We sell to machine builders, and several of them want a SCARA robot to fit inside their loading and electronics assembly machines. I'd like you to design the arm: four axes, 900 mm reach, 200 mm of vertical stroke, 10 kg payload. We expect 400 a year. It should cost us no more than €5,500 to build, without the cabinet. We have our own milling, turning, sheet metal, welding, painting and assembly, with outside suppliers for castings, forgings, extrusions, plastics, heat treatment, plating, electronics and catalogue drives.

The first joint should swing at least 110° each way and the second 135°, at 270 and 330°/s. The tool should lift at 900 mm/s and make a full turn at 1,300°/s. Each axis, moved on its own with full payload, must reach speed within 0.3 s. Allow for a part of 0.1 kg m² about the tool axis. Repeatability in the plane must be within 0.03 mm. It works in dry indoor air at 5 to 40 °C. Two people must be able to lift it, so 50 kg at most. Its foot goes on a 300 x 260 mm pad, with M12 bolts on 220 x 190 mm and an 8 mm dowel 20 mm inboard of each bolt; the plug may stick out behind. Grippers clamp on a 20 mm round end with flats 18 mm across, and need a 12 mm way through for a hose. Bring two 6 mm air lines and some 24 V signals to the outer arm.

The cabinet exists. It feeds 230 V motors, 1,550 W rated in total, plus 24 V and 5 V, through one 42-pin size 10B plug, and it holds the emergency stop circuit. ISO 10218-1 applies. The load mustn't drop when power fails, a fitter must be able to free the tool axis at the arm, and a runaway at the first joint must end against something solid. It must know its position at power-up without homing moves, and be repairable with the foot still bolted down.

# The design

**What 10 kg at 900 mm asks of each axis**

1. **Torque comes from inertia.** Stretched out, the payload gives 10 x 0.9² = 8.1 kg m² at the shoulder. I estimate the arm at another 8. The forces at the brief's speeds, reached in 0.3 s, are:

| Axis | Needed | Available |
|---|---|---|
| Shoulder | 16 x 4.71 / 0.3 = 251 N m | 333 N m peak |
| Elbow, moving alone | (1.6 + 0.9 estimated) x 5.76 / 0.3 = 48 N m | 137 N m peak |
| Elbow, held while the shoulder starts | about 90 N m: 57 from the payload, the rest estimated | 137 N m peak |
| Lift | 10.7 kg x (9.8 + 3.0) = 137 N, before rotor inertia | 280 N rated |
| Roll | 0.1 x 22.7 / 0.3 = 7.6 N m | 11 N m rated |

**Where the motors sit**

2. **Links of 500 and 400 mm, with a motor on each joint.** An elbow motor and reducer in the base would lighten the arm, but their belt would pull 90 / 0.05 = 1,800 N on a 100 mm pulley, the largest that suits the slim arm. A 20 mm belt of the kind used for the roll carries about 630 N. So a 400 W motor stands on the elbow and a 750 W motor hangs in the base. Two of 200 W drive lift and roll, which makes 1,550 W.

3. **Strain wave reducers, 100:1 and 80:1.** A planetary gearhead with 3 arcminutes of play would let the tool move 0.8 mm at 900 mm. At 5,000 rpm these reducers give 300 and 375°/s, but greased ones of size 32 are usually limited to 4,800 rpm, which is 288°/s at the shoulder. The shoulder's peak needs 333 / 100 = 3.3 N m from a 2.39 N m motor, before losses, for short bursts. Each reducer's crossed roller bearing is also the joint's bearing. At the shoulder it carries about 200 N m of tilt, 88 from the payload and the rest estimated.

**Lifting only the shaft**

4. **A ball screw spline.** Sliding the whole outer arm would move about 25 kg and need 320 N, more than the lift's rated 280. Here only a hollow shaft moves, 20 mm outside and 14 inside, through a screw nut and a spline nut. The spline nut is the lower one, because it takes the tool's side load.

5. **Two belts.** The lift has 20 to 32 teeth on a 20 mm lead: 5,000 / 1.6 / 60 x 20 = 1,041 mm/s. The roll has a 10:1 gearhead and 22 to 44 teeth, so 1,500°/s. Its belt pulls 11 / 0.035 = 314 N at rated torque. When the shaft turns, the screw nut turns with it to hold the height.

6. **Both belt motors have brakes.** With only the lift braked, the load could turn the shaft down through the stationary screw nut. A button on top of the arm releases both, using the cabinet's 24 V.

**Stopping a runaway**

7. **Pins that bend.** At shoulder and elbow the moving part meets a TPU sleeve on a 14 mm steel pin. At 300°/s the stretched, loaded arm holds 0.5 x 16 x 5.24² = 219 J. Struck near its top, a shoulder pin yields at about 27 kN. Placed for a swing of ±125°, it would have 9 mm before the arm reaches the conduit post, and absorb 243 J. With a motor still driving at the reducer's peak, 248 J would arrive. So the shoulder's pins stand 6 mm further out, for ±122°, and have 12 mm: 324 J, against 219 + 333 x 0.12 = 259 J over the 7° that this allows. Rotor and wave generator add an estimated 0.5 x 0.0003 x 524² = 41 J. At its own 15 A peak the motor could drive with 2.39 x 15 / 4.8 x 100 = 747 N m before losses, which brings the sum to 350 J. Their feet are 28 mm thick, because on the elbow's 20 mm the aluminium would bear up to 290 MPa instead of 207. A bent pin is replaced. The shaft has a clamped collar and a TPU buffer at each end. They stand 239 mm of travel apart, so the 200 mm stroke keeps 19 mm in hand at each end.

**Eleven lines past two joints**

8. **An outside conduit.** Running lines through the joints would need hollow reducers and motors moved off the axes, at more cost. Instead a post behind the shoulder and a strip on the outer arm's tail carry a 34 mm conduit on swivelling fittings. The lines fill 280 of the 452 mm² at the tightest place, the 24 mm bore of two grommets. Bell mouths lead the conduit round a radius of 102 mm, three diameters.

9. **Absolute encoders.** A cell on a board in the base keeps their turn counters alive, so there are no homing moves.

**Castings and a cover for 400 a year**

10. **Sand-cast A356 for base, inner arm, outer frame and conduit strip.** Milled from solid, the inner arm would start as 640 x 156 x 86 mm, or 23 kg, most of it chips. A die casting can't form its two chambers, which are wider than their windows. Sand cores can, and patterns suit the cost aim.

11. **A vacuum-formed ABS cover.** An injection tool for a cover 547 mm long is hard to pay off at this volume. Forming needs one raised tool and a router.

**Making**

- Castings: 1.5° draft on most faces and 1° on the base's walls, with 3 mm of stock on the main machined faces.
- Joint plate, motor flanges, nut plate, post and adapter: turned 6061.
- Nut pulleys: turned from toothed 6061 bar, so no teeth are cut.
- Hubs: C45, turned, slotted, hardened and ground where the seal runs.
- Stop pins: 42CrMo4, turned, hardened and tempered.
- Bumpers and buffers: turned TPU. Nut cap: turned acetal.
- Plates and brackets: laser-cut steel, some bent. Rear plate and user panel: stainless.
- Bought: motors, reducers, gearhead, screw spline, belts, drive pulleys, seals, connector, fittings, conduit and release notice.

**Assembly and service**

1. Lay the inner arm upside down. Fit the shoulder reducer, then the base with its joint plate, then the motor through the open bottom.
2. Turn it upright. Fit the elbow reducer, outer frame and elbow motor.
3. Fit the spline nut, then the roll drive with its belt already on both pulleys. Jack the belt tight.
4. Lower in the shaft with screw nut, upper collar and lift drive. Jack that belt tight.
5. Fit brake board, panel and conduit strip. Clamp the harness in the outer arm and plug it in. Lower the cover onto glued blocks, with the frame as their jig.
6. Fit nut cap, lower collar, stops and post. Draw the harness's free end down through the post, then close bottom and rear.

In service the eight cover screws come out from below and no line hangs on the cover. The rear plate draws out 120 mm on cable loops, which opens the way to the encoder cell. With the arm swung aside in turn, the joint plate's screws come out from above. Once the motor is unplugged and the harness drawn out of the post, arm, reducer and motor lift off as one.

**Check against the brief**

- Reach 900 mm, stroke 200 mm: met.
- Payload 10 kg: met for drive forces. The moment ratings of the reducer bearings and the spline nut are to be confirmed with their suppliers.
- Swing: met, ±122° and ±150°. Full turn of the tool: met, ±360°.
- Speeds: met at elbow, lift and roll, 375°/s, 1,041 mm/s and 1,500°/s. The shoulder's 288°/s is 7% over the need, and its reducer's supplier must confirm the 4,800 rpm.
- 0.3 s to speed, each axis alone: within the table's torques, with the arm's inertia estimated. Not shown for the motors: rotor inertia and losses must be added and held against their torque curves up to 4,500 rpm. Started together from the stretched pose, shoulder and elbow would need 251 + 110 = 361 and 48 + 90 = 138 N m, more than their peaks. The controller then ramps both over 0.4 s, which takes 271 and 104 N m.
- Part of 0.1 kg m²: met, 7.6 of 11 N m.
- Repeatability 0.03 mm: to be tested.
- Dry air, 5 to 40 °C: the shaft is open, which suits dry air; temperature to be tested.
- Mass: met, 41 kg.
- Pad: met, 258 x 231 mm. Bolts and dowels: met, 220 x 190 mm and 20 mm inboard.
- Tool end: met, 20 mm, flats 18 mm across, 14 mm bore.
- Air and signals: met, two lines and an 8-pin socket.
- 1,550 W: met. Cabinet plug: phases, encoders, brakes and signals take up to 15 + 10 + 4 + 8 = 37 of 42 pins; earths and screens are to be settled with the cabinet's pin list.
- ISO 10218-1: to be assessed together with the cabinet.
- Load held without power: met. The lift brake holds 0.64 x 1.6 x 2π / 0.02 = 322 N before losses, against 105 N.
- Release at the arm: met while the cabinet's 24 V is on, but not without it. We must ask the buyer whether that supply can be backed up; if not, the brakes need a hand release. The load must be held meanwhile, because the button frees it to fall; a yellow notice beside the button says so: "Load will fall. Hold it first."
- Runaway at the first joint: not shown, 324 J against up to 350 J with the motor still driving at its peak. A pin would have to bend 350 / 27 = 13 mm and has 12, so the pins must be made stronger or given more room. Before release the stops must be tested with a loaded arm at full speed, its motor still driving. The test must show that a pin bends as far as this takes without breaking.
- No homing: met while the encoder cell lasts; its life is to be worked out from the encoders' standby current. Repair in place: to be tried on the first robot.
- €5,500: not costed. Sand castings, the formed cover, bar-stock pulleys and the outside conduit serve it.

Weak spots still open:

- With the shaft fully down, 10 kg at 270°/s pulls outward with 10 x 4.71² x 0.9 = 200 N. That bends 274 mm of free shaft by at least 1.1 mm, so fast heavy moves belong with the shaft raised. If the buyer can't work that way, the shaft must be thicker above its 20 mm end.
- In a crash the seat of an elbow pin bears an estimated 215 to 290 MPa. That may mark the aluminium, so the seat is inspected when the pin is changed. The elbow's pins need 28 mm feet too, or a sum that clears the cast seat. The shoulder's wider seats bear 154 to 207 MPa, and are inspected likewise.
- The conduit arches to 644 mm with the arm stretched. Its height with the elbow folded, and the life of the twisting cables, are to be tested.

design.py (build123d, millimetres) builds the pieces and their assembly, and ends with product, the parts list, where each made piece names the folder of its shop programs. Part 1 of 4:

FILE: design.py
"""Four-axis SCARA robot: 900 mm reach, 200 mm stroke, 10 kg payload."""
from functools import cache
from math import asin, atan2, copysign, cos, pi, radians, sin, sqrt, tan
from typing import NamedTuple

from build123d import *


# Heights are measured from the mounting face. Base and inner arm are drawn about the shoulder axis,
# the pieces of the outer arm about the elbow axis; the arm points to -x.

UP, DOWN, BACK, FORE, LEFT, RIGHT = (0, 0, 1), (0, 0, -1), (1, 0, 0), (-1, 0, 0), (0, -1, 0), (0, 1, 0)
STANDING = (Align.CENTER, Align.CENTER, Align.MIN)
PITCH = {3: 0.5, 4: 0.7, 5: 0.8, 6: 1, 8: 1.25, 10: 1.5, 32: 1.5, 36: 1.5}
CLEARANCE = {3: 3.4, 4: 4.5, 5: 5.5, 6: 6.6, 8: 9, 12: 13.5}
CAP_HEAD = {3: 5.5, 4: 7, 5: 8.5, 6: 10, 8: 13}  # ISO 4762


class Holes(NamedTuple):
    """Like holes: their mouths, the way in, the size (of the thread, if tapped), the depth, and a counterbore's diameter and depth."""
    at: list
    way: tuple
    d: float
    depth: float
    tapped: bool = False
    blind: bool = False
    sunk: tuple = (0, 0)

    @property
    def drill(self):
        return round((self.d - PITCH[self.d]) * 20 + 0.1) / 20 if self.tapped else self.d

    @property
    def drill_depth(self):
        return self.depth + (3 * PITCH[self.d] if self.tapped and self.blind else 0)

    def from_other_side(self):
        return self._replace(at=[tuple(Vector(p) + Vector(self.way) * self.depth) for p in self.at], way=tuple(-v for v in self.way), sunk=(0, 0))


def tapped(at, way, m, depth, blind=True, sunk=(0, 0)):
    return Holes(at, way, m, depth, True, blind, sunk)


def clearance(at, way, m, depth, sunk=0):
    return Holes(at, way, CLEARANCE[m], depth, sunk=(CAP_HEAD[m] + 1, sunk) if sunk else (0, 0))


def dowelled(at, way, play=0):
    """Blind reamed holes for half a dowel: H7 where it is pressed in, wider by play where it slides."""
    return Holes(at, way, dowel_d + play, dowel_l / 2 + 2, blind=True)


def pinned(at, way):
    """A blind H7 hole for the shank of a diamond pin, which is shut in between its floor and the reducer."""
    return Holes(at, way, diamond_shank, dowel_l / 2 + 0.4, blind=True)


def on_circle(d, count, z, first=0, x=0):
    return at_angles(d, [first + 360 * k / count for k in range(count)], z, x)


def at_angles(d, angles, z, x=0):
    return [(x + d / 2 * cos(radians(a)), d / 2 * sin(radians(a)), z) for a in angles]


def both_sides(points):
    return [(x, side * y, z) for x, y, z in points for side in (1, -1)]


def at_height(points, z):
    return [(x, y, z) for x, y, _ in points]


# ---------------------------------------------------------------- axes
inner_link, outer_link = 500, 400
shoulder_range, elbow_range, roll_range = 122, 150, 360
quill_x = -outer_link
stock = 3  # on the machined faces of castings; base, inner arm and outer frame come from the foundry heat treated to T6
draft = 1.5
lead_in = 0.5
edge_break = 0.3  # on the castings' cut edges that a hand meets
seat_play = 0.04  # off the diameter of a spigot in its H7 seat
mark_w, mark_depth, mark_land = 3, 1.5, 4  # zero marks
dowel_d, dowel_l, dowel_play = 4, 10, 0.03  # ISO 2338 m6
diamond_shank, diamond_press, diamond_land, diamond_w = 5, 0.02, 0.8, 2.8  # each ring of a reducer is centred by its pilot, and only clocked by a diamond pin


# ---------------------------------------------------------------- AC servos with standard 80 and 60 mm flanges
class Servo(NamedTuple):
    side: float
    pilot_d: float
    bolt_circle: float
    bolt: int
    flange_t: float
    shaft_d: float
    shaft_l: float
    key_w: float  # DIN 6885
    key_l: float
    bearing: tuple  # bore, outside, width
    case_l: float
    brake_l: float
    encoder_l: float


servo_750 = Servo(80, 70, 90, 6, 9, 19, 35, 6, 25, (25, 47, 12), 85, 0, 22)
servo_400 = Servo(60, 50, 70, 5, 7, 14, 30, 5, 22, (17, 35, 10), 72, 0, 20)
servo_200 = Servo(60, 50, 70, 5, 7, 14, 30, 5, 22, (17, 35, 10), 52, 26, 20)
pilot_h, shaft_step, key_end = 3, 5, 2  # hubs and pulleys are clamped against the shaft's step
keyway_depth = {5: 2.3, 6: 2.8}  # DIN 6885, in the hub
socket_h, socket_w, plug_size, plug_y = 3, 10, (13, 14, 22), 8


# ---------------------------------------------------------------- strain wave joints, sizes 32 and 25
class Gear(NamedTuple):
    """A hat-type reducer and its drive. z = 0 is the rigid ring's mounting face, +z points to the output."""
    servo: Servo
    ratio: int
    rigid_d: float
    rigid_h: float
    rigid_circle: float
    bolt: int
    output_d: float
    output_circle: float
    height: float
    wave_d: float
    flange_d: float
    flange_t: float
    flange_circle: float
    hub_d: float
    hub_flange_d: float
    seal_d: float
    grease_cap: tuple  # diameter and width of the cap that shuts the grease in, over the flexspline's mouth
    input_ring: float  # bores of the two O-rings
    output_ring: float


shoulder = Gear(servo_750, 100, 110, 20, 100, 5, 142, 132, 42, 80, 120, 12, 108, 30, 50, 42, (100, 10), 85, 108)
elbow = Gear(servo_400, 80, 85, 16, 77, 4, 110, 102, 34, 61, 98, 10, 88, 24, 42, 35, (75, 7), 66, 82)
deck_t, rigid_pilot, flange_spigot, seal_w = 15, 3, 8, 7
rigid_bolts, output_bolts = 16, 12
# The wave generator floats on an Oldham coupling, and centres itself in the gear
hub_flange_z, coupling_t, wave_web, wave_float, wave_end_play = (-5, 0), 3, 6, 0.25, 0.1
tongue_w, tongue_slot, hub_cap_d, hub_cap_t = 6, 2.5, 38, 4
hub_slot_w = tongue_w + 0.05  # takes the widest tongue that the bought coupling comes with
wave_z = hub_flange_z[1] + coupling_t
hub_top = wave_z + wave_web + wave_end_play
input_cord, output_cord, ring_squeeze, groove_w, rubber_press = 1.5, 2, 0.22, 2, 0.4

# ---------------------------------------------------------------- end stops of shoulder and elbow
# A urethane sleeve bonded to a tempered steel pin, whose thicker foot stands deep in the casting. The pin bends at its root under 410 N m: at 27 kN if struck at its top, at 39 kN
# by the arm's lower edge, which puts 215 to 290 MPa on the elbow's seats, and 154 to 207 MPa on the shoulder's wider ones. A shoulder pin has 12 mm before the arm reaches the conduit post:
# 324 to 468 J, against the 259 J of the stretched arm at full speed with 10 kg, its motor still driving.
bumper_d, bumper_h, bumper_spot_d, glue_play = 20, 18, 21, 0.1
pin_d, pin_key, pin_key_depth = 14, 6, 6
pin_foot_d, pin_root, pin_seat, pin_thread, pin_thread_l, pin_relief, pin_boss_wall = 20, 2, 40, 10, 11, (7.7, 3), 10
shoulder_foot_d = 28  # of the shoulder's pins
pin_depth = pin_seat + pin_thread_l + 1


def pin_seats(at, depth=pin_depth, foot_d=pin_foot_d):
    """The pin's foot stands in an H7 bore, bedded in threadlocker, and is screwed down on its floor."""
    return tapped(at, DOWN, pin_thread, depth, False, (foot_d, pin_seat))


# ---------------------------------------------------------------- base
foot_front, base_rear, foot_w, foot_t, foot_corner = -100, 158, 230, 17, 20
relief_w, relief_z = 140, 4.5
base_h, base_r, base_box_w, base_blend, base_draft, base_edge, base_root = 160, 100, 154, 100, 1, 3, 6
base_wall, base_deck_z, ledge_z, base_bore_d = 12, 146, 126, 147
hatch_w, hatch_end, hatch_lap = 100, 136, 11
earth_lug = (134, -42, 33)  # its front, inner side and top
plate_d, plate_play, plate_circle = 180, 0.2, 166
plate_z = base_h - deck_t - rigid_pilot
shoulder_z = plate_z + deck_t
spot_z = base_h - 1.5
post_x = 126
foot_bolts = Holes(both_sides([(-80, 95, foot_t), (140, 95, foot_t)]), DOWN, CLEARANCE[12], foot_t, sunk=(26, 1.5))  # M12 on 220 x 190
foot_dowels = Holes(both_sides([(-60, 95, foot_t), (120, 95, foot_t)]), DOWN, 8, foot_t)  # 8 H7
plate_taps = tapped(on_circle(plate_circle, 16, plate_z), DOWN, 5, 10)
plate_dowels = dowelled(on_circle(plate_circle, 2, plate_z, 90 + 180 / 16), DOWN)
base_spots = Holes(both_sides([(123, 44, base_h)]), DOWN, pin_d, base_h - spot_z, sunk=(shoulder_foot_d + 1, base_h - spot_z))  # the arm meets the sleeve at 124.1 degrees, and the pin at 125.9
base_pin_seats = pin_seats(at_height(base_spots.at, spot_z), foot_d=shoulder_foot_d)
post_tap = tapped([(post_x, 0, base_h)], DOWN, 36, base_h - base_deck_z, False, (42, base_h - spot_z))
ledge_taps = tapped(at_angles(170, (30, -30), plate_z), DOWN, 4, plate_z - ledge_z, False)  # for the cable clamps under the ledge
rear_t, connector_z = 2, 82
rear_taps = tapped([(base_rear, y, z) for y in (-68, 0, 68) for z in (11, connector_z, 153) if (y, z) != (0, connector_z)], FORE, 4, 10)
earth_tap = tapped([(base_rear, -54, 28)], FORE, 4, 16, sunk=(18, 7))
bottom_t = 1.5
bottom_taps = tapped(at_angles(base_bore_d + hatch_lap, (70, 130, 230, 290), relief_z) + both_sides([(128, (hatch_w + hatch_lap) / 2, relief_z)]), UP, 4, 7.5)

# Bulkhead housing size 10B: M4 on 83 x 32
connector_flange, connector_body, connector_window = (43, 93, 4), (43, 73, 27), (35, 65)
connector_screws = [(y, z) for y in (-16, 16) for z in (-41.5, 41.5)]
insert_back = 12
air_inlets = [(48, connector_z + z) for z in (-14, 14)]

# Encoder board on the bottom cover
board_t, board_corner = 1.6, 2
encoder_board_size, encoder_board_x, standoff_h, standoff_d = (66, 86), 98, 8, 4.2
encoder_board_holes = [(x, y) for x in (-28, 28) for y in (-38, 38)]
encoder_sockets = [(-14, y) for y in (-27, -9, 9, 27)]
encoder_inlet, cell_holder = (2, 0), (20, 0)
cell_peg_d, cell_pegs = 2.64, [(cell_holder[0] + 6 * way, 23.24 * way) for way in (-1, 1)]  # Keystone 2460 holder
encoder_board_z = relief_z - bottom_t + standoff_h

# ---------------------------------------------------------------- conduit post and fittings
post_d, post_bore, post_thread_l, post_cone_z, post_head, post_top = 40, 27, 13, (234, 245), 60, 252
adapter_d, adapter_flange_t, adapter_top, adapter_spigot, fitting_thread_l = 42, 4, 281, (32, 2), 11  # M32 x 1.5
adapter_flats = (39, 19)  # across and long
post_relief = (33.8, 3)  # behind the M36 x 1.5 thread
post_head_taps = tapped(on_circle(51, 4, post_top, 45), DOWN, 3, 5.5)
conduit_d, conduit_foot_z = 34, 320
conduit_socket, conduit_bend_r, bell_l = 24, 3 * conduit_d, 15  # each socket opens in a bell that leads the conduit round its least radius
outlet_x, outlet_z, outlet_tilt, outlet_boss_d = 30, 467, 25, 48
elbow_fitting_rise, elbow_fitting_r, elbow_fitting_turn, elbow_fitting_l = 12.5, 30, 45, 28.5
swivel_thread_l = 18  # lines the whole hole in the conduit strip
swivel_d, swivel_l = 31, 8  # the spigot on which each fitting turns
power_d, encoder_d, user_d, brakes_d, air_d, button_lead_d, lead_d = 7, 5, 6, 4.5, 6, 4, 2.5
loom_d, clamp_w, clamp_t, clamp_tab = 16, 12, 2, 6.5  # rubber-lined pipe clamps DIN 3016; the tab runs from ring to screw
grommet_bore, grommet_l, grommet_flange, grommet_press = 24, 12, (30, 3), 0.4


class Line(NamedTuple):
    """One of the lines in the conduit. Its places are measured toward the outside of the arch, and to the right."""
    d: float
    finish: str
    side: int  # of its loom: -1 is the left one
    in_bore: tuple
    in_loom: tuple


lines = {  # robot cables, made for twisting
    "elbow power": Line(power_d, "orange rubber", -1, (-3.9, -6.3), (-3.6, -2.9)), "lift power": Line(power_d, "orange rubber", -1, (3, -6.7), (3.4, -3.1)),
    "elbow encoder": Line(encoder_d, "green rubber", -1, (-8.2, -2), (-4.1, 3.9)), "lift encoder": Line(encoder_d, "green rubber", -1, (7.8, -3), (4.4, 3.5)),
    "brakes": Line(brakes_d, "grey rubber", -1, (-3.5, -0.1), (0.2, 5.8)), "roll power": Line(power_d, "orange rubber", 1, (2.3, 0.3), (-0.7, -4.5)),
    "roll encoder": Line(encoder_d, "green rubber", 1, (8.1, 2), (5, -2.6)), "user": Line(user_d, "grey rubber", 1, (4.6, 6.4), (4.2, 2.9)),
    "air 1": Line(air_d, "blue plastic", 1, (-1.2, 7.8), (-1.5, 4.9)), "air 2": Line(air_d, "blue plastic", 1, (-6.4, 4.7), (-5.1, 0.2)),
    "earth": Line(lead_d, "#b5c22a rubber", 1, (-9.5, 1.5), (-5.4, -4.2))}

# ---------------------------------------------------------------- inner arm
arm_shoulder_r, arm_elbow_r, arm_waist_r = 78, 62, 2900
arm_bottom, arm_parting, arm_top, arm_crown_r, arm_edge = 171, 206, 243, 1100, 5
arm_boss_low, arm_boss_high = 164, 250
arm_wall, arm_rooms = 11, ((-424, -262), (-250, -90))
arm_window_w, arm_window_lip, arm_cover_t, arm_cover_lap, arm_cover_recess = 78, 14, 1.5, 11, 4
shoulder_pocket, elbow_pocket = (94, 230), (69, 184)  # diameter and floor
arm_vent_d, shoulder_vent_z, elbow_vent_z = 14, 221, 198  # a cored way from each pocket to the nearer chamber
neck_z = 252
elbow_z = neck_z + rigid_pilot
arm_spot_z = 241
arm_spots = Holes(both_sides([(-369, 35, arm_top)]), DOWN, pin_d, arm_top - arm_spot_z, sunk=(bumper_spot_d, arm_top - arm_spot_z))
arm_floor_z = arm_bottom + arm_cover_recess + arm_wall
arm_pin_seats = pin_seats(at_height(arm_spots.at, arm_spot_z), arm_spot_z - arm_floor_z + 1)
eyebolt_tap = tapped([(-328, 0, arm_top)], DOWN, 8, arm_wall + 2, False, (20, 1.5))  # 6 mm from the stretched robot's centre of mass: it hangs within 8 degrees of level
shoulder_taps = tapped(on_circle(shoulder.output_circle, output_bolts, shoulder_z + shoulder.height, 15), UP, shoulder.bolt, 11.5)
elbow_taps = tapped(on_circle(elbow.output_circle, output_bolts, elbow_z - elbow.height, 15, -inner_link), DOWN, elbow.bolt, 10.2)
shoulder_dowel = pinned(on_circle(shoulder.output_circle, 1, shoulder_z + shoulder.height), UP)
elbow_dowel = pinned(on_circle(elbow.output_circle, 1, elbow_z - elbow.height, 0, -inner_link), DOWN)
arm_cover_ends = (arm_rooms[0][0] + arm_window_lip - arm_cover_lap, arm_rooms[1][1] - arm_window_lip + arm_cover_lap)
arm_cover_taps = tapped(both_sides([(x, (arm_window_w + arm_cover_lap) / 2 - 0.5, arm_bottom + arm_cover_recess) for x in (-408, -290, -222, -106)]), UP, 4, arm_wall, False)

# ---------------------------------------------------------------- outer frame
nose_r, tail_x, tail_r, flank_r = 65, 3, 79, 2000
rim_z, band_z, band_inset, band_edge, cove_z, cove_inset, cove_r, belly_z = 320, 290, 3.5, 5, 272, 21, 14, 264
neck_r, chin_r, chin_z = 61.5, 42.5, 258
stop_rib = (-150, 40, 252.5)  # its end, width and underside
belly_bosses, belly_boss_d = both_sides([(-343, 37, chin_z), (-204, 47, chin_z), (-66, 47, chin_z)]), 15
belly_taps = tapped(belly_bosses, UP, 5, 8)
frame_wall, floor_z, rib_z, rib_t = 8, 273, 279, 8
tower_d, tower_bore, tower_window, pillar = 98, 76, 78, (37, 54, 28)
cover_screw_inset, cover_screw_z, cover_boss_d = 12, 298, 17
cover_screw_turns = (0.059, 0.135, 0.283, 0.375)  # along the rim from the tail, of the whole way round
strip_w, strip_gap, strip_face, strip_foot, strip_end, strip_proud = 70, 1, 63, 290, -1, 0.4
strip_pad_x, strip_seat_x, strip_relief_d = 56, 72, 8
notch_z, slot_end, slot_r = strip_foot - 2, strip_end - 3, 4
strip_screws, bracket_screws = (both_sides([(strip_face, 24, z) for z in heights]) for heights in ((298, 313), (333, 379)))
strip_taps = tapped(strip_screws, FORE, 4, strip_face - strip_pad_x + 1, False)
frame_vents = Holes(both_sides([(-308, 25, belly_z), (-88, 30, belly_z)]), UP, 6, floor_z - belly_z)  # the mill holds the frame through these, and they stay open as vents
frame_earth_tap = tapped([(-20, 55, 303)], DOWN, 4, 9)
panel_pad = (-175, -145), (-90, -51)  # carries the panel bracket
panel_pad_taps = tapped([(x, -61, rim_z) for x in (-167, -153)], DOWN, 4, 10)

# ---------------------------------------------------------------- ball screw spline, 20 mm, lead 20
shaft_d, shaft_bore, shaft_l, shaft_tip, shaft_lead, tool_end_l, groove_r = 20, 14, 450, 96, 20, 35, 2
tool_flats = (10, 20, 18)  # from and to above the tip, across
tool_dimple_d = 3  # in one flat, for the tool's cone-point screw: it marks the roll's zero
track_w, track_depth = 1.6, 0.6  # four spline tracks, from end to end
nut_body_d, nut_flange_d, nut_flange_t, nut_ring_l, nut_circle = 56, 72, 6, 17, 64
spline_flange_z, spline_face, spline_l, spline_d, spline_tail_d, spline_circle = 271, 291, 63, 43.5, 35, 36
screw_flange_z, screw_face, screw_l, screw_d, screw_circle = 328, 317, 48, 39, 31
nut_taps = tapped(on_circle(nut_circle, 6, spline_flange_z, 0, quill_x), DOWN, 4, spline_flange_z - chin_z, False)
nut_plate_t, nut_plate_spigot, nut_plate_bore, nut_plate_circle, nut_plate_angles = 10, 2, 46, 87, (0, 90, 135, 180, 225, 270)
tower_taps = tapped(at_angles(nut_plate_circle, nut_plate_angles, rim_z, quill_x), DOWN, 4, 11.5)
collar_d, collar_t, collar_slit, collar_screw_x, collar_seat_y = 40, 10, 1.5, -14.5, 5
snap_wire, snap_gap, snap_z, collar_recess_d = 2, 3, shaft_l - 3, 24.4  # DIN 7993 A 20; the upper collar's 45 degree seat wedges it into its groove
collar_seat_z = collar_t - (shaft_l - snap_z) - snap_wire / sqrt(2)
collar_taps = tapped(at_angles(30, (35, 105, -35, -105), collar_t), DOWN, 3, collar_t, False)
cap_d, cap_bottom, cap_cone, cap_flange, cap_bore, cap_floor_t, cap_circle = 42, 224, (240, 64), (84, 3), 37, 3, 75
cap_taps = tapped(on_circle(cap_circle, 4, chin_z, 45, quill_x), UP, 3, 6.5)
shaft_hole_d = 22
cup_d, cup_bore, cup_skirt_d = 48, 41, 68
buffer_d, buffer_t, buffer_seat, buffer_spigot, buffer_press = 41, 5, 26, 3, 0.6  # a urethane ring at each end of the stroke


# ---------------------------------------------------------------- 5MGT belt drives
class Belt(NamedTuple):
    length: float
    width: float
    drive_teeth: int
    nut_teeth: int
    z: float  # underside of the pulleys
    nut_face: float
    nut_d: float
    nut_circle: float
    flange_d: float  # of the nut's pulley
    flange_seat: float


belt_pitch, belt_t, pitch_line = 5, 1.7, 0.57
gap_depth, gap_r, gap_flank, tooth_r = 2, 1.45, 14, 0.5  # a 5MGT groove: depth, root radius, lean of the flanks, tip radius
lift_belt = Belt(475, 9, 20, 32, 306, screw_face, screw_d, screw_circle, 55, 42.5)
roll_belt = Belt(800, 20, 22, 44, 281, spline_face, spline_d, spline_circle, 74, 56)
pulley_margin, pulley_web, pulley_pilot = 1, 6, 3
nut_flange_rim, nut_flange_hub, nut_flange_wall, nut_flange_press = 1, 4, 1.25, 0.06
drive_flange_d, drive_flange_t, drive_hub_d, drive_l, end_flange_t = 39, 1.5, 26, 25.5, 4
yoke_t, yoke_gap, yoke_x = 8, 64, (-48, -35, -22)  # the tension yoke's front, inner edge and ears, from its drive's axis
motor_plate_t, motor_plate_w, motor_plate_l, post_grid, belt_travel = 6, 96, 84, (30, 40), 6
motor_post_d, motor_post_l, motor_post_seat, pad_spot_d = 14, 22, 1.5, 24
gearhead_l, gearhead_pilot, gearhead_circle, gearhead_ratio = 62, 40, 52, 10
brake_board_size, brake_board_x, brake_board_y, spacer_h = (46, 60), -73, 12, 12  # from the roll drive's axis
brake_board_holes = [(x, y) for x in (-18, 18) for y in (-25, 25)]
brake_sockets = {"supply": (10, -11), "roll": (10, 11), "lift": (-12, 11), "button": (-12, -11)}


def tip_r(teeth):
    return teeth * belt_pitch / 2 / pi - pitch_line


def drive_x(belt):
    """Where the belt's length puts the drive pulley."""
    free = belt.length - (belt.nut_teeth + belt.drive_teeth) * belt_pitch / 2
    return quill_x + (free + sqrt(free ** 2 - 2 * ((belt.nut_teeth - belt.drive_teeth) * belt_pitch / pi) ** 2)) / 4


def drive_z(belt):
    """The face of the motor or gearhead."""
    return belt.z + drive_l + shaft_step


def post_taps(belt):
    seat = drive_z(belt) - motor_plate_t - motor_post_l
    places = both_sides([(drive_x(belt) + way * post_grid[0], post_grid[1], seat + motor_post_seat) for way in (-1, 1)])
    return tapped(places, DOWN, 5, 14, sunk=(motor_post_d + 0.25, motor_post_seat))


# ---------------------------------------------------------------- cover
cover_t, cover_gap, wall_lean, shoulder_blend = 3, 0.3, 3, 24
crest_x, crest_z, brow_r, brow_slope, nape_r, crown_r = -95, 490, 480, 28.5, 320, 600
crease_z, crease_slope, crease_step, crease_from = 396, 0.15, 3.5, -290
well_d, well_z = 43, 373
well_hole_d = 42  # passes the collar, and is filled by the buffer, which centres the cover's nose
panel_x, panel_z, panel_tilt, panel_size, panel_t, pad_size = -158, 487, 7, (55, 50), 1.5, (64, 58)
notice_at, notice_size, notice_t = (-11, -16), (30, 14), 0.5  # on the panel, beside the release button
air_outlets, user_socket_at, button_at, panel_screws = [(17, 12), (17, -12)], (-2, 0), (-18.5, 0), [(-1, 16), (-17, 16)]
air_thread, control_thread, panel_gap = 14, 10, 1  # the panel stands on a bracket of its own, in a window of the cover
block_w, block_h, block_boss_d, block_wall, insert_d, insert_l, insert_pin_d, insert_depth = 12, 16, 9.5, 2.5, 5, 8, 4, 9.5
block_foot_d, block_foot_h = 9, 0.8  # the block stands on this foot, which keeps its gate clear of the frame
bracket_t, bracket_w, bracket_foot, bracket_bend_z = 4, 62, 325, 388  # both brackets are bent at a radius of one thickness
shelf_neck, shelf_wide, shelf_end, shelf_half, shelf_fork, shelf_window = -15, -58, -78, 69, (-46, 33), ((-28, 35), (-15, 15))  # the shelf forks round the roll motor
shelf_clamp = (-70, 62.5)
panel_leg_y, panel_foot_x, panel_foot_end, panel_flange, panel_flange_end, panel_foot_slot = -25, (-180, -140), -70, (-panel_size[0] / 2, 6), 22, 3
lead_clamp_at = (-160, 400)

cup_top = well_z - cover_t - cover_gap
# The lift's range runs from buffer to buffer, 239 mm; the controller's 200 mm stroke leaves 19 mm of overtravel at each end
lift_range = cup_top + buffer_t - (shaft_tip + shaft_l - collar_t), cap_bottom - buffer_t - (shaft_tip + tool_end_l + collar_t)

panel_plane = Plane((panel_x, 0, panel_z), (cos(radians(panel_tilt)), 0, sin(radians(panel_tilt))), (-sin(radians(panel_tilt)), 0, cos(radians(panel_tilt))))
outlet_plane = Plane((outlet_x, 0, outlet_z), (cos(radians(outlet_tilt)), 0, -sin(radians(outlet_tilt))), (sin(radians(outlet_tilt)), 0, cos(radians(outlet_tilt))))
outlet_tap = tapped([tuple(outlet_plane.origin)], tuple(-outlet_plane.z_dir), 32, 22, False)
panel_holes = [*((at, air_thread + 0.5) for at in air_outlets), *((at, control_thread + 0.5) for at in (user_socket_at, button_at)), *((at, CLEARANCE[3]) for at in panel_screws)]


# ================================================================ features that many pieces have
def disc(d, z0, z1, at=((0, 0),), mode=Mode.ADD):
    with Locations(*[(p[0], p[1], min(z0, z1)) for p in at]):
        Cylinder(d / 2, abs(z1 - z0), align=STANDING, mode=mode)


def block(x, y, z, mode=Mode.ADD):
    with Locations((min(x), min(y), min(z))):
        Box(abs(x[1] - x[0]), abs(y[1] - y[0]), abs(z[1] - z[0]), align=Align.MIN, mode=mode)


def boss(d, tip, root, at=((0, 0),), mode=Mode.ADD, lean=draft):
    """A cast boss or hollow that is d across at its tip and widens toward its root."""
    wide = d / 2 + abs(root - tip) * tan(radians(lean))
    with Locations(*[(p[0], p[1], min(tip, root)) for p in at]):
        Cone(*((wide, d / 2) if root < tip else (d / 2, wide)), abs(root - tip), align=STANDING, mode=mode)


def chamfered(corners):
    """A half section (r, z); a third number is the chamfer of that corner."""
    points = []
    for before, corner, after in zip(corners[-1:] + corners[:-1], corners, corners[1:] + corners[:1]):
        here = Vector(*corner[:2])
        points += [here + (Vector(*p[:2]) - here).normalized() * corner[2] for p in (before, after)] if len(corner) > 2 else [here]
    return [(p.X, p.Y) for p in points]


def half_section(corners):
    return Face(Wire.make_polygon([(r, 0, z) for r, z in chamfered(corners)]))


def drill(*patterns):
    """Holes with their threads, counterbores and drill points."""
    for h in patterns:
        r, above = h.drill / 2, 2 if h.sunk[1] else 0
        steps = [(0, above), (h.sunk[0] / 2, above), (h.sunk[0] / 2, -h.sunk[1]), (h.d / 2, -h.sunk[1])] if h.sunk[1] else [(0, 0), (h.d / 2, 0)]
        steps += [(h.d / 2, -h.depth)] + ([(r, -h.depth), (r, -h.drill_depth)] if h.tapped and h.blind else [])
        steps += [(0, -h.drill_depth - h.blind * r / tan(radians(59)))]
        tool = Solid.revolve(half_section(steps), 360, Axis.Z)
        with Locations(*[Plane(p, z_dir=-Vector(h.way)).location for p in h.at]):
            add(tool, mode=Mode.SUBTRACT)


def seat(d, mouth, floor, x=0, beyond=0):
    """A bored seat with its lead-in, cleared so far beyond the mouth."""
    way, r = copysign(1, mouth - floor), d / 2
    corners = [(0, floor), (r, floor), (r, mouth - way * lead_in), (r + lead_in, mouth)] + ([(r + lead_in, mouth + way * beyond)] if beyond else []) + [(0, mouth + way * beyond)]
    revolve(Pos(x, 0) * half_section(corners), Axis((x, 0, 0), UP), mode=Mode.SUBTRACT)


def zero_mark(x, inner, outer, z, way):
    """A notch across an edge, from y = inner outward; way points into the metal."""
    with Locations((x, inner, z + way * mark_depth)):
        add(Solid.extrude(slot_face((0, 0), (0, outer - inner), mark_w), (0, 0, -way * 2 * mark_depth)), mode=Mode.SUBTRACT)


def slot_face(a, b, w):
    with BuildSketch() as s:
        SlotCenterPoint((Vector(a) + Vector(b)) / 2, b, w)
    return s.face()


def rounded_face(x, y, r):
    with BuildSketch() as s:
        with Locations((sum(x) / 2, sum(y) / 2)):
            RectangleRounded(x[1] - x[0], y[1] - y[0], r)
    return s.face()


def walls(outline, levels):
    """A solid through an outline that is set in by so much at each height: (inset, z)."""
    return Solid.make_loft([Pos(0, 0, z) * outline(inset).outer_wire() for inset, z in levels], ruled=True)


def lean(height, angle=draft):
    return abs(height) * tan(radians(angle))


def edges_at(shape, z):
    return shape.edges().filter_by(lambda e: all(abs(e.position_at(t).Z - z) < 0.01 for t in (0, 0.3, 0.6, 1)))


def flank_centre(x1, r1, x2, r2, r):
    """The centre of the flank on the +y side that touches two circles: convex for r > 0, hollow for r < 0."""
    a, b = r - r1, r - r2
    x = (a * a - b * b + x2 * x2 - x1 * x1) / (2 * (x2 - x1))
    return Vector(x, -copysign(sqrt(a * a - (x - x1) ** 2), r))


def link_outline(x1, r1, x2, r2, r, inset):
    """Two round ends, x1 < x2, and the flanks between them."""
    centre = flank_centre(x1, r1, x2, r2, r)
    a, b = (centre + (Vector(x, 0) - centre).normalized() * abs(r - inset) for x in (x1, x2))
    middle = centre + ((a + b) / 2 - centre).normalized() * abs(r - inset)
    a2, middle2, b2 = (Vector(p.X, -p.Y) for p in (a, middle, b))
    arcs = [(b2, (x2 + r2 - inset, 0), b), (b, middle, a), (a, (x1 - r1 + inset, 0), a2), (a2, middle2, b2)]
    return Face(Wire([Edge.make_three_point_arc(*arc) for arc in arcs]))


def pin_boss(seats, x, y, z, wall_y):
    """Hangs under the deck at a stop pin, and runs out into the side wall."""
    with BuildPart() as p:
        extrude(Pos(0, 0, z - seats.depth) * slot_face((x, y + copysign(1, y)), (x, copysign(wall_y, y)), seats.sunk[0] + 2 * pin_boss_wall), seats.depth, UP)
        fillet(edges_at(p.part, z - seats.depth), 3)
    return p.part


# ================================================================ base
def base_outline(inset, end=base_rear + stock):
    """The round nose, blended into the box."""
    side, blend = base_box_w / 2 - inset, base_blend + inset
    centre = Vector(sqrt((base_r + base_blend) ** 2 - (side + blend) ** 2), side + blend)
    a, b, c = centre.normalized() * (base_r - inset), Vector(centre.X, side), Vector(end - inset * (end == base_rear + stock), side)
    middle = centre + ((a + b) / 2 - centre).normalized() * blend
    a2, middle2, b2, c2 = (Vector(p.X, -p.Y) for p in (a, middle, b, c))
    arc, line = Edge.make_three_point_arc, Edge.make_line
    return Face(Wire([line(c2, c), line(c, b), arc(b, middle, a), arc(a, (inset - base_r, 0), a2), arc(a2, middle2, b2), line(b2, c2)]))


def foot_outline(inset):
    return rounded_face((foot_front + inset, base_rear + stock + 2 - inset), (inset - foot_w / 2, foot_w / 2 - inset), foot_corner - inset)


def hatch_outline(lap):
    with BuildSketch() as s:
        Circle(base_bore_d / 2 + lap)
        add(rounded_face((0, hatch_end + lap), (-hatch_w / 2 - lap, hatch_w / 2 + lap), 10 + lap))
        fillet([v for v in s.vertices() if 20 < v.X < base_bore_d / 2], 25 - lap)
    return s.face()


@cache
def base_outside():
    with BuildPart() as p:
        block((-2 * base_r, 2 * base_r), (-2 * base_r, 2 * base_r), (-stock, foot_t))
        add(walls(lambda inset: base_outline(inset, base_rear + 20), [(0.3, foot_t), (0.3 + lean(base_h - foot_t, base_draft), base_h)]))
        fillet([e for e in edges_at(p.part, foot_t) if e.center().X < base_rear and e.length < 4 * base_r - 1], base_root)
        fillet([e for e in edges_at(p.part, base_h) if e.center().X < base_rear], base_edge)
        add(walls(foot_outline, [(-lean(foot_t + stock, base_draft), -stock), (lean(base_h + 1 - foot_t, base_draft), base_h + 1)]), mode=Mode.INTERSECT)
    return p.part


@cache
def base_room():
    """The hollow, with its ways out at the top, the bottom and the rear."""
    with BuildPart() as p:
        add(walls(lambda inset: base_outline(inset, base_rear + 25), [(base_wall, foot_t), (base_wall + lean(base_deck_z - foot_t, base_draft), base_deck_z)]))
        fillet([e for z in (foot_t, base_deck_z) for e in edges_at(p.part, z) if e.center().X < base_rear], 3)
        boss(plate_d + 6, ledge_z, base_h, mode=Mode.SUBTRACT, lean=5)
        fillet(edges_at(p.part, ledge_z).filter_by(lambda e: e.position_at(0.5).X < 0), 2.5)
        block((earth_lug[0], base_rear + 30), (earth_lug[1], -base_r), (0, earth_lug[2]), Mode.SUBTRACT)
        add([pin_boss(base_pin_seats, x, y, z, base_box_w) for x, y, z in base_pin_seats.at], mode=Mode.SUBTRACT)
        roots = [e for e in p.edges(Select.LAST) if e.center().Z > base_deck_z - 0.01 or abs(e.center().Y) > base_box_w / 2 - base_wall - 4]
        fillet([e for e in roots if abs(e.center().X - base_spots.at[0][0]) < base_pin_seats.sunk[0] / 2 + pin_boss_wall + 1], 2.5)
        disc(base_bore_d, ledge_z - 1, base_h)
        disc(plate_d - 2 * stock, plate_z + stock, base_h + 20)
        fillet(edges_at(p.part, plate_z + stock).filter_by(lambda e: e.radius > base_bore_d / 2 + 1), 2.5)
        extrude(Pos(0, 0, foot_t + 5) * hatch_outline(0), foot_t + 30, DOWN)
    return p.part


def make_base():
    with BuildPart() as p:
        add(base_outside())
        add(base_room(), mode=Mode.SUBTRACT)
        far = (-2 * base_r, 2 * base_r)
        block(far, far, (-2 * stock, 0), Mode.SUBTRACT)
        block((base_rear, far[1]), far, far, Mode.SUBTRACT)
        block(far, (-relief_w / 2, relief_w / 2), (0, relief_z), Mode.SUBTRACT)
        disc(base_bore_d + 2 * hatch_lap + 1, 0, relief_z, mode=Mode.SUBTRACT)
        seat(plate_d, base_h, plate_z)
        drill(foot_bolts, foot_dowels, plate_taps, plate_dowels, ledge_taps, base_spots, base_pin_seats, post_tap, rear_taps, earth_tap, bottom_taps)
        zero_mark(0, plate_d / 2 + mark_land, base_r, base_h, -1)
    return p.part


def rear_plate_face():
    """Seen from behind: x is the robot's y, and y its height."""
    low, high = (base_box_w / 2 - 0.5 - lean(z - foot_t, base_draft) for z in (foot_t, base_h))
    with BuildSketch() as s:
        Polygon((-low, relief_z), (low, relief_z), (high, base_h), (-high, base_h), align=None)
        fillet(s.vertices(), base_edge)
        with Locations(*[p[1:] for p in rear_taps.at], *[(y, connector_z + z) for y, z in connector_screws]):
            Circle(CLEARANCE[4] / 2, mode=Mode.SUBTRACT)
        with Locations((0, connector_z)):
            RectangleRounded(*connector_window, 2, mode=Mode.SUBTRACT)
        with Locations(*air_inlets):
            Circle(air_thread / 2 + 0.25, mode=Mode.SUBTRACT)
    return s.face()


def make_rear_plate():
    with BuildPart() as p:
        extrude(rear_plate_face(), rear_t, UP)
    return p.part


standoff_holes = Holes([(encoder_board_x + x, y, 0) for x, y in encoder_board_holes], UP, standoff_d, bottom_t)


def bottom_cover_face():
    with BuildSketch() as s:
        add(hatch_outline(hatch_lap))
        with Locations(*[p[:2] for p in bottom_taps.at]):
            Circle(CLEARANCE[4] / 2, mode=Mode.SUBTRACT)
    return s.face()


def make_bottom_cover():
    with BuildPart() as p:
        extrude(bottom_cover_face(), bottom_t, UP)
        drill(standoff_holes)
    return p.part


def bare_board(size, holes, pegs=()):
    with BuildPart() as p:
        with BuildSketch():
            RectangleRounded(*size, board_corner)
            with Locations(*holes):
                Circle(1.6, mode=Mode.SUBTRACT)
            for at in pegs:
                with Locations(at):
                    Circle(cell_peg_d / 2, mode=Mode.SUBTRACT)
        extrude(amount=board_t)
    return p.part


def make_encoder_board():
    return bare_board(encoder_board_size, encoder_board_holes, cell_pegs)


def make_brake_board():
    return bare_board(brake_board_size, brake_board_holes)


def post_section(relief_d):
    foot, relief_z, floor = spot_z - post_thread_l, spot_z - post_relief[1], post_top - adapter_spigot[1] - 0.5
    relief = [(post_tap.d / 2, relief_z), (relief_d / 2, relief_z)] if relief_d < post_tap.d else []
    return [(post_bore / 2, foot, 1), (post_tap.d / 2, foot, 1.2), *relief, (relief_d / 2, spot_z), (post_d / 2, spot_z), (post_d / 2, post_cone_z[0]), (post_head / 2, post_cone_z[1]),
            (post_head / 2, post_top, 0.3), (adapter_spigot[0] / 2, post_top, lead_in), (adapter_spigot[0] / 2, floor), (post_bore / 2, floor, lead_in)]


def make_conduit_post():
    with BuildPart() as p:
        revolve(half_section(post_section(post_relief[0])), Axis.Z)
        drill(post_head_taps)
    return p.part


adapter_thread_z = adapter_top - fitting_thread_l - 2
adapter_floor = adapter_thread_z - 5
adapter_holes = clearance(at_height(post_head_taps.at, post_top + adapter_flange_t), DOWN, 3, adapter_flange_t)
countersink = {3: 6.8, 5: 11.3}  # ISO 10642


def adapter_section(thread_d):
    foot, spigot, flange_top = post_top - adapter_spigot[1], (adapter_spigot[0] - seat_play) / 2, post_top + adapter_flange_t
    thread_end = [(thread_d / 2, adapter_thread_z), (outlet_tap.drill / 2, adapter_thread_z)] if thread_d > outlet_tap.drill else []
    return [(post_bore / 2, foot, lead_in), (spigot, foot, lead_in), (spigot, post_top), (post_head / 2, post_top, 0.3), (post_head / 2, flange_top, lead_in), (adapter_d / 2, flange_top),
            (adapter_d / 2, adapter_top, lead_in), (thread_d / 2, adapter_top), *thread_end, (outlet_tap.drill / 2, adapter_floor), (post_bore / 2, adapter_floor, lead_in)]


def make_conduit_adapter():
    with BuildPart() as p:
        revolve(half_section(adapter_section(outlet_tap.d)), Axis.Z)
        for way in (-1, 1):
            block((way * adapter_flats[0] / 2, way * post_head), (-post_head, post_head), (adapter_top - adapter_flats[1], adapter_top), Mode.SUBTRACT)
        with Locations(*adapter_holes.at):
            CounterSinkHole(adapter_holes.d / 2, countersink[3] / 2, adapter_flange_t, 90)
    return p.part


bumper_bore = pin_d + glue_play
bumper_section = [(bumper_bore / 2, 0, pin_root), (bumper_d / 2, 0, 0.3), (bumper_d / 2, bumper_h, 0.8), (bumper_bore / 2, bumper_h)]


def turned(section):
    with BuildPart() as p:
        revolve(half_section(section), Axis.Z)
    return p.part


def make_bumper():
    return turned(bumper_section)


def pin_section(relief_d, foot_d=pin_foot_d):
    foot, tip, relief_z = (foot_d - glue_play) / 2, -pin_seat - pin_thread_l, -pin_seat - pin_relief[1]
    relief = [(pin_thread / 2, relief_z), (relief_d / 2, relief_z)] if relief_d < pin_thread else []
    return [(0, tip), (pin_thread / 2, tip, 1), *relief, (relief_d / 2, -pin_seat), (foot, -pin_seat, lead_in), (foot, 0, 0.3), (pin_d / 2, 0), (pin_d / 2, bumper_h, 0.8), (0, bumper_h)]


pin_socket = Holes([(0, 0, bumper_h)], DOWN, pin_key, pin_key_depth + 1, blind=True)


def stop_pin(foot_d):
    with BuildPart() as p:
        revolve(half_section(pin_section(pin_relief[0], foot_d)), Axis.Z)
        fillet(edges_at(p.part, 0).sort_by(SortBy.LENGTH)[0], pin_root)
        drill(pin_socket)
        hexagon(pin_key, bumper_h - pin_key_depth, bumper_h, Mode.SUBTRACT)
    return p.part


def make_stop_pin():
    return stop_pin(pin_foot_d)


def make_shoulder_stop_pin():
    return stop_pin(shoulder_foot_d)


def make_dowel():
    return turned([(0, 0), (dowel_d / 2, 0, 0.4), (dowel_d / 2, dowel_l, 0.4), (0, dowel_l)])


def make_diamond_pin():
    """The round shank is pressed in. The head, above z = 0, bears on two lands toward +y and -y, and gives way along x."""
    r, shank, half = dowel_d / 2, (diamond_shank + diamond_press) / 2, dowel_l / 2
    land = sqrt(r ** 2 - (diamond_land / 2) ** 2)
    flank = [(diamond_land / 2, -land), (diamond_w / 2, 0), (diamond_land / 2, land), (0, dowel_d)]
    with BuildPart() as p:
        revolve(half_section([(0, 0), (r, 0), (r, half, 0.4), (0, half)]), Axis.Z)
        extrude(Face(Wire.make_polygon(flank + [(-x, -y) for x, y in flank])), half, UP, mode=Mode.INTERSECT)
        revolve(half_section([(0, -half), (shank, -half, 0.4), (shank, 0), (0, 0)]), Axis.Z)
    return p.part


# ================================================================ the two strain wave joints
def gear_bore(g):
    return g.wave_d + 2


def motor_z(g):
    return -deck_t - g.flange_t


def ring_recess(bore, cord):
    """Diameter and depth of an O-ring's recess."""
    return bore + 2 * cord + 0.4, round(cord * (1 - ring_squeeze), 2)


def rigid_holes(g, z, way):
    return clearance(on_circle(g.rigid_circle, rigid_bolts, z, 180 / rigid_bolts), way, g.bolt, deck_t, g.bolt + 0.5)


def flange_taps(g, z, way):
    return tapped(on_circle(g.flange_circle, 4, z, 360 / rigid_bolts * way[2]), way, g.bolt, 9.3)


input_recess = {g: ring_recess(g.input_ring, input_cord) for g in (shoulder, elbow)}
output_recess = {g: ring_recess(g.output_ring, output_cord) for g in (shoulder, elbow)}
plate_section = [(gear_bore(shoulder) / 2, -deck_t, lead_in), ((plate_d - plate_play) / 2, -deck_t, lead_in), ((plate_d - plate_play) / 2, rigid_pilot, lead_in), (shoulder.rigid_d / 2, rigid_pilot, lead_in),
                 (shoulder.rigid_d / 2, 0), (input_recess[shoulder][0] / 2, 0), (input_recess[shoulder][0] / 2, -input_recess[shoulder][1]), (gear_bore(shoulder) / 2, -input_recess[shoulder][1])]
plate_holes = clearance(at_height(plate_taps.at, rigid_pilot), DOWN, 5, deck_t + rigid_pilot, 6.5)
plate_dowel_holes = dowelled(at_height(plate_dowels.at, -deck_t), UP, dowel_play)
plate_ring_dowel = pinned(on_circle(shoulder.rigid_circle, 1, 0), DOWN)
plate_rigid_holes, plate_flange_taps = rigid_holes(shoulder, -deck_t, UP), flange_taps(shoulder, -deck_t, UP)


def make_shoulder_plate():
    with BuildPart() as p:
        revolve(half_section(plate_section), Axis.Z)
        drill(plate_holes, plate_dowel_holes, plate_ring_dowel, plate_rigid_holes, plate_flange_taps)
    return p.part


def flange_section(g):
    face, top, spigot, way = motor_z(g), flange_spigot - deck_t, (gear_bore(g) - seat_play) / 2, g.hub_d / 2 + 1
    return [(g.servo.pilot_d / 2, face, lead_in), (g.flange_d / 2, face, lead_in), (g.flange_d / 2, -deck_t, lead_in), (spigot, -deck_t), (spigot, top, 1),
            (g.seal_d / 2, top, lead_in), (g.seal_d / 2, top - seal_w), (way, top - seal_w), (way, face + pilot_h + 0.5), (g.servo.pilot_d / 2, face + pilot_h + 0.5)]


def flange_holes(g):
    return (tapped(on_circle(g.servo.bolt_circle, 4, motor_z(g), 45), UP, g.servo.bolt, g.flange_t, False),
            clearance(flange_taps(g, motor_z(g), UP).at, UP, g.bolt, g.flange_t))


spigot_ring_z = flange_spigot / 2 - deck_t


def spigot_ring(g):
    return gear_bore(g) - 2 * input_cord


def spigot_groove_d(g):
    return gear_bore(g) - 2 * input_recess[g][1]


def motor_flange(g):
    floor, r, low, high = spigot_groove_d(g) / 2, gear_bore(g) / 2, spigot_ring_z - groove_w / 2, spigot_ring_z + groove_w / 2
    with BuildPart() as p:
        revolve(half_section(flange_section(g)), Axis.Z)
        revolve(half_section([(floor, low), (r, low), (r, high), (floor, high)]), Axis.Z, mode=Mode.SUBTRACT)
        drill(*flange_holes(g))
    return p.part


def make_shoulder_motor_flange():
    return motor_flange(shoulder)


def make_elbow_motor_flange():
    return motor_flange(elbow)


def hub_end(g):
    return motor_z(g) + shaft_step


def hub_section(g, to_grind=0):
    """The lip seal runs on the hardened journal under the flange."""
    end, r, bore = hub_end(g), (g.hub_d - seat_play) / 2, g.servo.shaft_d / 2
    return [(bore, end, 0.3), (r + to_grind, end, 1), (r + to_grind, hub_flange_z[0]), (g.hub_flange_d / 2, hub_flange_z[0], lead_in), (g.hub_flange_d / 2, hub_flange_z[1], lead_in),
            (r, hub_flange_z[1]), (r, hub_top, lead_in), (bore, hub_top, 0.3)]


def tongue_span(g):
    """The coupling's tongues run between these radii."""
    return g.hub_d / 2 + tongue_w / 2 + 1, g.hub_flange_d / 2


def keyway_to(s):
    return s.shaft_d / 2 + keyway_depth[s.key_w]


def keyway(s, z):
    block((0, keyway_to(s)), (-s.key_w / 2, s.key_w / 2), z, Mode.SUBTRACT)


def wave_hub(g):
    with BuildPart() as p:
        revolve(half_section(hub_section(g)), Axis.Z)
        keyway(g.servo, (motor_z(g), hub_top))
        for way in (-1, 1):
            extrude(Pos(0, 0, hub_flange_z[1]) * slot_face((0, way * tongue_span(g)[0]), (0, way * g.hub_flange_d), hub_slot_w), tongue_slot, DOWN, mode=Mode.SUBTRACT)
    return p.part


def make_shoulder_hub():
    return wave_hub(shoulder)


def make_elbow_hub():
    return wave_hub(elbow)


def countersunk_bore(t):
    """For an M5 screw that lies flush at z = t."""
    return [(countersink[5] / 2, t), (CLEARANCE[5] / 2, t - (countersink[5] - CLEARANCE[5]) / 2), (CLEARANCE[5] / 2, 0)]


hub_cap_section = [(hub_cap_d / 2, 0, 0.3), (hub_cap_d / 2, hub_cap_t, lead_in), *countersunk_bore(hub_cap_t)]


def make_hub_cap():
    """Clamps the hub against the step of the motor's shaft, shuts its bore, and keeps the wave generator at its depth."""
    return turned(hub_cap_section)


def race(g, play):
    """The crossed roller track, from below."""
    r, z = g.rigid_d / 2 + play, (g.rigid_h + g.height) / 2
    return [(r, z - 4), (r + 4, z), (r, z + 4)]


def rigid_threads(g):
    return tapped(on_circle(g.rigid_circle, rigid_bolts, 0, 180 / rigid_bolts), UP, g.bolt, g.rigid_h - 4)


def make_circular_spline(g):
    """With the inner ring of the crossed roller bearing."""
    r, bore, top = g.rigid_d / 2 - seat_play / 2, g.wave_d / 2 + 0.6, g.height - 4
    with BuildPart() as p:
        revolve(half_section([(bore, 0), (r, 0, lead_in), *race(g, -seat_play / 2), (r, top), (bore + 2, top), (bore + 2, g.rigid_h), (bore, g.rigid_h)]), Axis.Z)
        drill(rigid_threads(g), dowelled(on_circle(g.rigid_circle, 1, 0), UP, dowel_play))
    return p.part


def output_dowel_hole(g):
    return dowelled(on_circle(g.output_circle, 1, g.height), DOWN, dowel_play)


def make_output_bearing(g):
    r, bore, low, high = g.output_d / 2 - seat_play / 2, g.rigid_d / 2 + 0.02, g.rigid_h + 2, g.height - 3
    with BuildPart() as p:
        revolve(half_section([(bore, low), (r, low, lead_in), (r, high), (bore, high), *race(g, 0.02)[::-1]]), Axis.Z)
        drill(clearance(on_circle(g.output_circle, output_bolts, low, 15), UP, g.bolt, g.height), output_dowel_hole(g))
    return p.part


def make_flexspline(g):
    r, cup, top = g.output_d / 2 - seat_play / 2, g.wave_d / 2 + 0.03, g.height
    with BuildPart() as p:
        revolve(half_section([(cup, 2), (cup + 0.54, 2), (cup + 0.54, top - 1), (cup + 6, top - 1), (cup + 8, top - 3), (r, top - 3), (r, top, lead_in), (cup, top)]), Axis.Z)
        drill(clearance(on_circle(g.output_circle, output_bolts, 0, 15), UP, g.bolt, g.height), output_dowel_hole(g))
    return p.part


def make_wave_generator(g):
    r, bore, high, reach = g.wave_d / 2, g.hub_d / 2 + wave_float, g.rigid_h - 1, tongue_span(g)[1] + 1
    with BuildPart() as p:
        revolve(half_section([(bore, wave_z, lead_in), (r, wave_z), (r, high, 1), (r - 9, high), (r - 9, wave_z + wave_web), (bore, wave_z + wave_web)]), Axis.Z)
        block((-reach, reach), (-tongue_w / 2, tongue_w / 2), (wave_z, wave_z + tongue_slot), Mode.SUBTRACT)
    return p.part


def make_coupling_disc(g):
    """Its lower tongues slide in the hub, and its upper ones, square to them, in the wave generator."""
    (inner, outer), low, high = tongue_span(g), hub_flange_z[1] - tongue_slot + 0.2, wave_z + tongue_slot - 0.2
    across = (-(tongue_w - seat_play) / 2, (tongue_w - seat_play) / 2)
    with BuildPart() as p:
        disc(g.hub_flange_d, hub_flange_z[1], wave_z)
        disc(g.hub_d + 2 * wave_float, hub_flange_z[1], wave_z, mode=Mode.SUBTRACT)
        for way in (-1, 1):
            block(across, (way * inner, way * (outer - 0.5)), (low, hub_flange_z[1]))
            block((way * inner, way * (outer - 0.5)), across, (wave_z, high))
    return p.part

def make_lip_seal(g):
    r, lip = (g.seal_d + rubber_press) / 2, g.hub_d / 2 - seat_play / 2
    return turned([(lip + 1, 0), (r, 0, lead_in), (r, seal_w), (r - 1.5, seal_w), (r - 1.5, 1.5), (lip + 2.2, 1.5), (lip + 1.8, seal_w - 1), (lip, seal_w - 1.5), (lip, seal_w - 2.5)])


def make_grease_cap(g):
    """Its closed face, z = 0, lies toward the gear."""
    r, wide = (g.grease_cap[0] + rubber_press) / 2, g.grease_cap[1]
    return turned([(0, 0), (r, 0), (r, wide, lead_in), (r - 1, wide), (r - 1, 1), (0, 1)])


def make_o_ring(bore, cord):
    with BuildPart() as p:
        Torus((bore + cord) / 2, cord / 2)
    return p.part


# ================================================================ servos: z = 0 is the flange, the shaft points to +z
def servo_outline(s):
    """The body behind the flange, with its corners hollowed for the screws."""
    with BuildSketch() as sketch:
        Rectangle(s.side, s.side)
        with PolarLocations(s.bolt_circle / 2 + 10, 4, 45):
            SlotCenterToCenter(20, CAP_HEAD[s.bolt] + 3, mode=Mode.SUBTRACT)
    return sketch.face()


def bearing_places(s):
    return -1 - s.bearing[2], 1 - s.case_l


def winding_span(s):
    return 3 + s.bearing[2] - s.case_l, -3 - s.bearing[2]


def plug_places(s):
    """Power and encoder socket, on the +x side."""
    return (s.side / 2, -plug_y, 14 - s.case_l), (s.side / 2, plug_y, -s.case_l - s.brake_l - s.encoder_l / 2)


def socket(place):
    x, y, z = place
    block((x - 3, x + socket_h + 4), (y - socket_w / 2, y + socket_w / 2), (z - socket_w / 2, z + socket_w / 2))


def make_servo_case(s):
    with BuildPart() as p:
        extrude(rounded_face((-s.side / 2, s.side / 2), (-s.side / 2, s.side / 2), 5), s.flange_t, DOWN)
        extrude(Pos(0, 0, -s.flange_t) * servo_outline(s), s.case_l - s.flange_t, DOWN)
        revolve(half_section([(0, 0), (s.pilot_d / 2 - 0.01, 0), (s.pilot_d / 2 - 0.01, pilot_h, lead_in), (0, pilot_h)]), Axis.Z)
        socket(plug_places(s)[0])
        disc(s.side - 8, *winding_span(s), mode=Mode.SUBTRACT)
        disc(s.bearing[1], 1 - s.case_l, -1, mode=Mode.SUBTRACT)
        disc(s.bearing[0] + 1, -s.case_l, pilot_h, mode=Mode.SUBTRACT)
        drill(clearance(on_circle(s.bolt_circle, 4, 0, 45), DOWN, s.bolt, s.flange_t))
    return p.part


def make_servo_winding(s):
    low, high = winding_span(s)
    r, bore = s.side / 2 - 4, s.side / 4 + 0.5
    return turned([(bore + 2, low + 1, 1), (r - 2, low + 1, 1), (r - 2, low + 6), (r, low + 6), (r, high - 6), (r - 2, high - 6), (r - 2, high - 1, 1), (bore + 2, high - 1, 1),
                   (bore + 2, high - 6), (bore, high - 6), (bore, low + 6), (bore + 2, low + 6)])


def make_servo_bearing(s):
    bore, outside, width = s.bearing
    return turned([(bore / 2, 0, 0.3), (outside / 2, 0, 0.3), (outside / 2, width, 0.3), (bore / 2, width, 0.3)])


def shaft_end(s):
    """The keyed shaft, with its M5 centre thread."""
    revolve(half_section([(0, 0), (s.shaft_d / 2 - 0.01, 0), (s.shaft_d / 2 - 0.01, s.shaft_l, lead_in), (0, s.shaft_l)]), Axis.Z)
    ends = s.shaft_l - key_end - s.key_l + s.key_w / 2, s.shaft_l - key_end - s.key_w / 2
    extrude(Plane.YZ * slot_face((0, ends[0]), (0, ends[1]), s.key_w - 0.02), keyway_to(s) - 0.3, BACK)
    drill(centre_thread(s))


def centre_thread(s):
    return tapped([(0, 0, s.shaft_l)], DOWN, 5, 12)


def make_servo_rotor(s):
    (low, high), (front, rear) = winding_span(s), bearing_places(s)
    with BuildPart() as p:
        shaft_end(s)
        disc(s.bearing[0] - 0.02, -s.case_l, shaft_step)
        disc(s.bearing[0] + 4, rear + s.bearing[2] + 0.02, front - 0.02)
        disc(s.side / 2, low + 6, high - 6)
        disc(8, -s.case_l - s.brake_l - s.encoder_l / 2, -s.case_l)
        disc(s.side / 2, -s.case_l - s.brake_l - s.encoder_l / 2, -s.case_l - s.brake_l - s.encoder_l / 2 + 1.5)  # code disc
        if s.brake_l:
            disc(s.side - 18, -s.case_l - 5, -s.case_l - 2)  # brake disc
    return p.part


def brake_lead(s):
    return 0, -s.side / 2 - 4, -s.case_l - s.brake_l / 2


def make_servo_brake(s):
    with BuildPart() as p:
        extrude(Pos(0, 0, -s.case_l) * servo_outline(s), s.brake_l, DOWN)
        x, y, z = brake_lead(s)
        block((x - 4, x + 4), (y - 4, y + 5), (z - 5, z + 5))
        disc(s.side - 14, -s.case_l - 5.2, -s.case_l - 1.8, mode=Mode.SUBTRACT)
        disc(12, -s.case_l - s.brake_l, -s.case_l, mode=Mode.SUBTRACT)
    return p.part


def make_servo_encoder(s):
    top = -s.case_l - s.brake_l
    with BuildPart() as p:
        extrude(Pos(0, 0, top) * servo_outline(s), s.encoder_l, DOWN)
        socket(plug_places(s)[1])
        disc(s.side - 14, top - s.encoder_l + 6, top, mode=Mode.SUBTRACT)
    return p.part
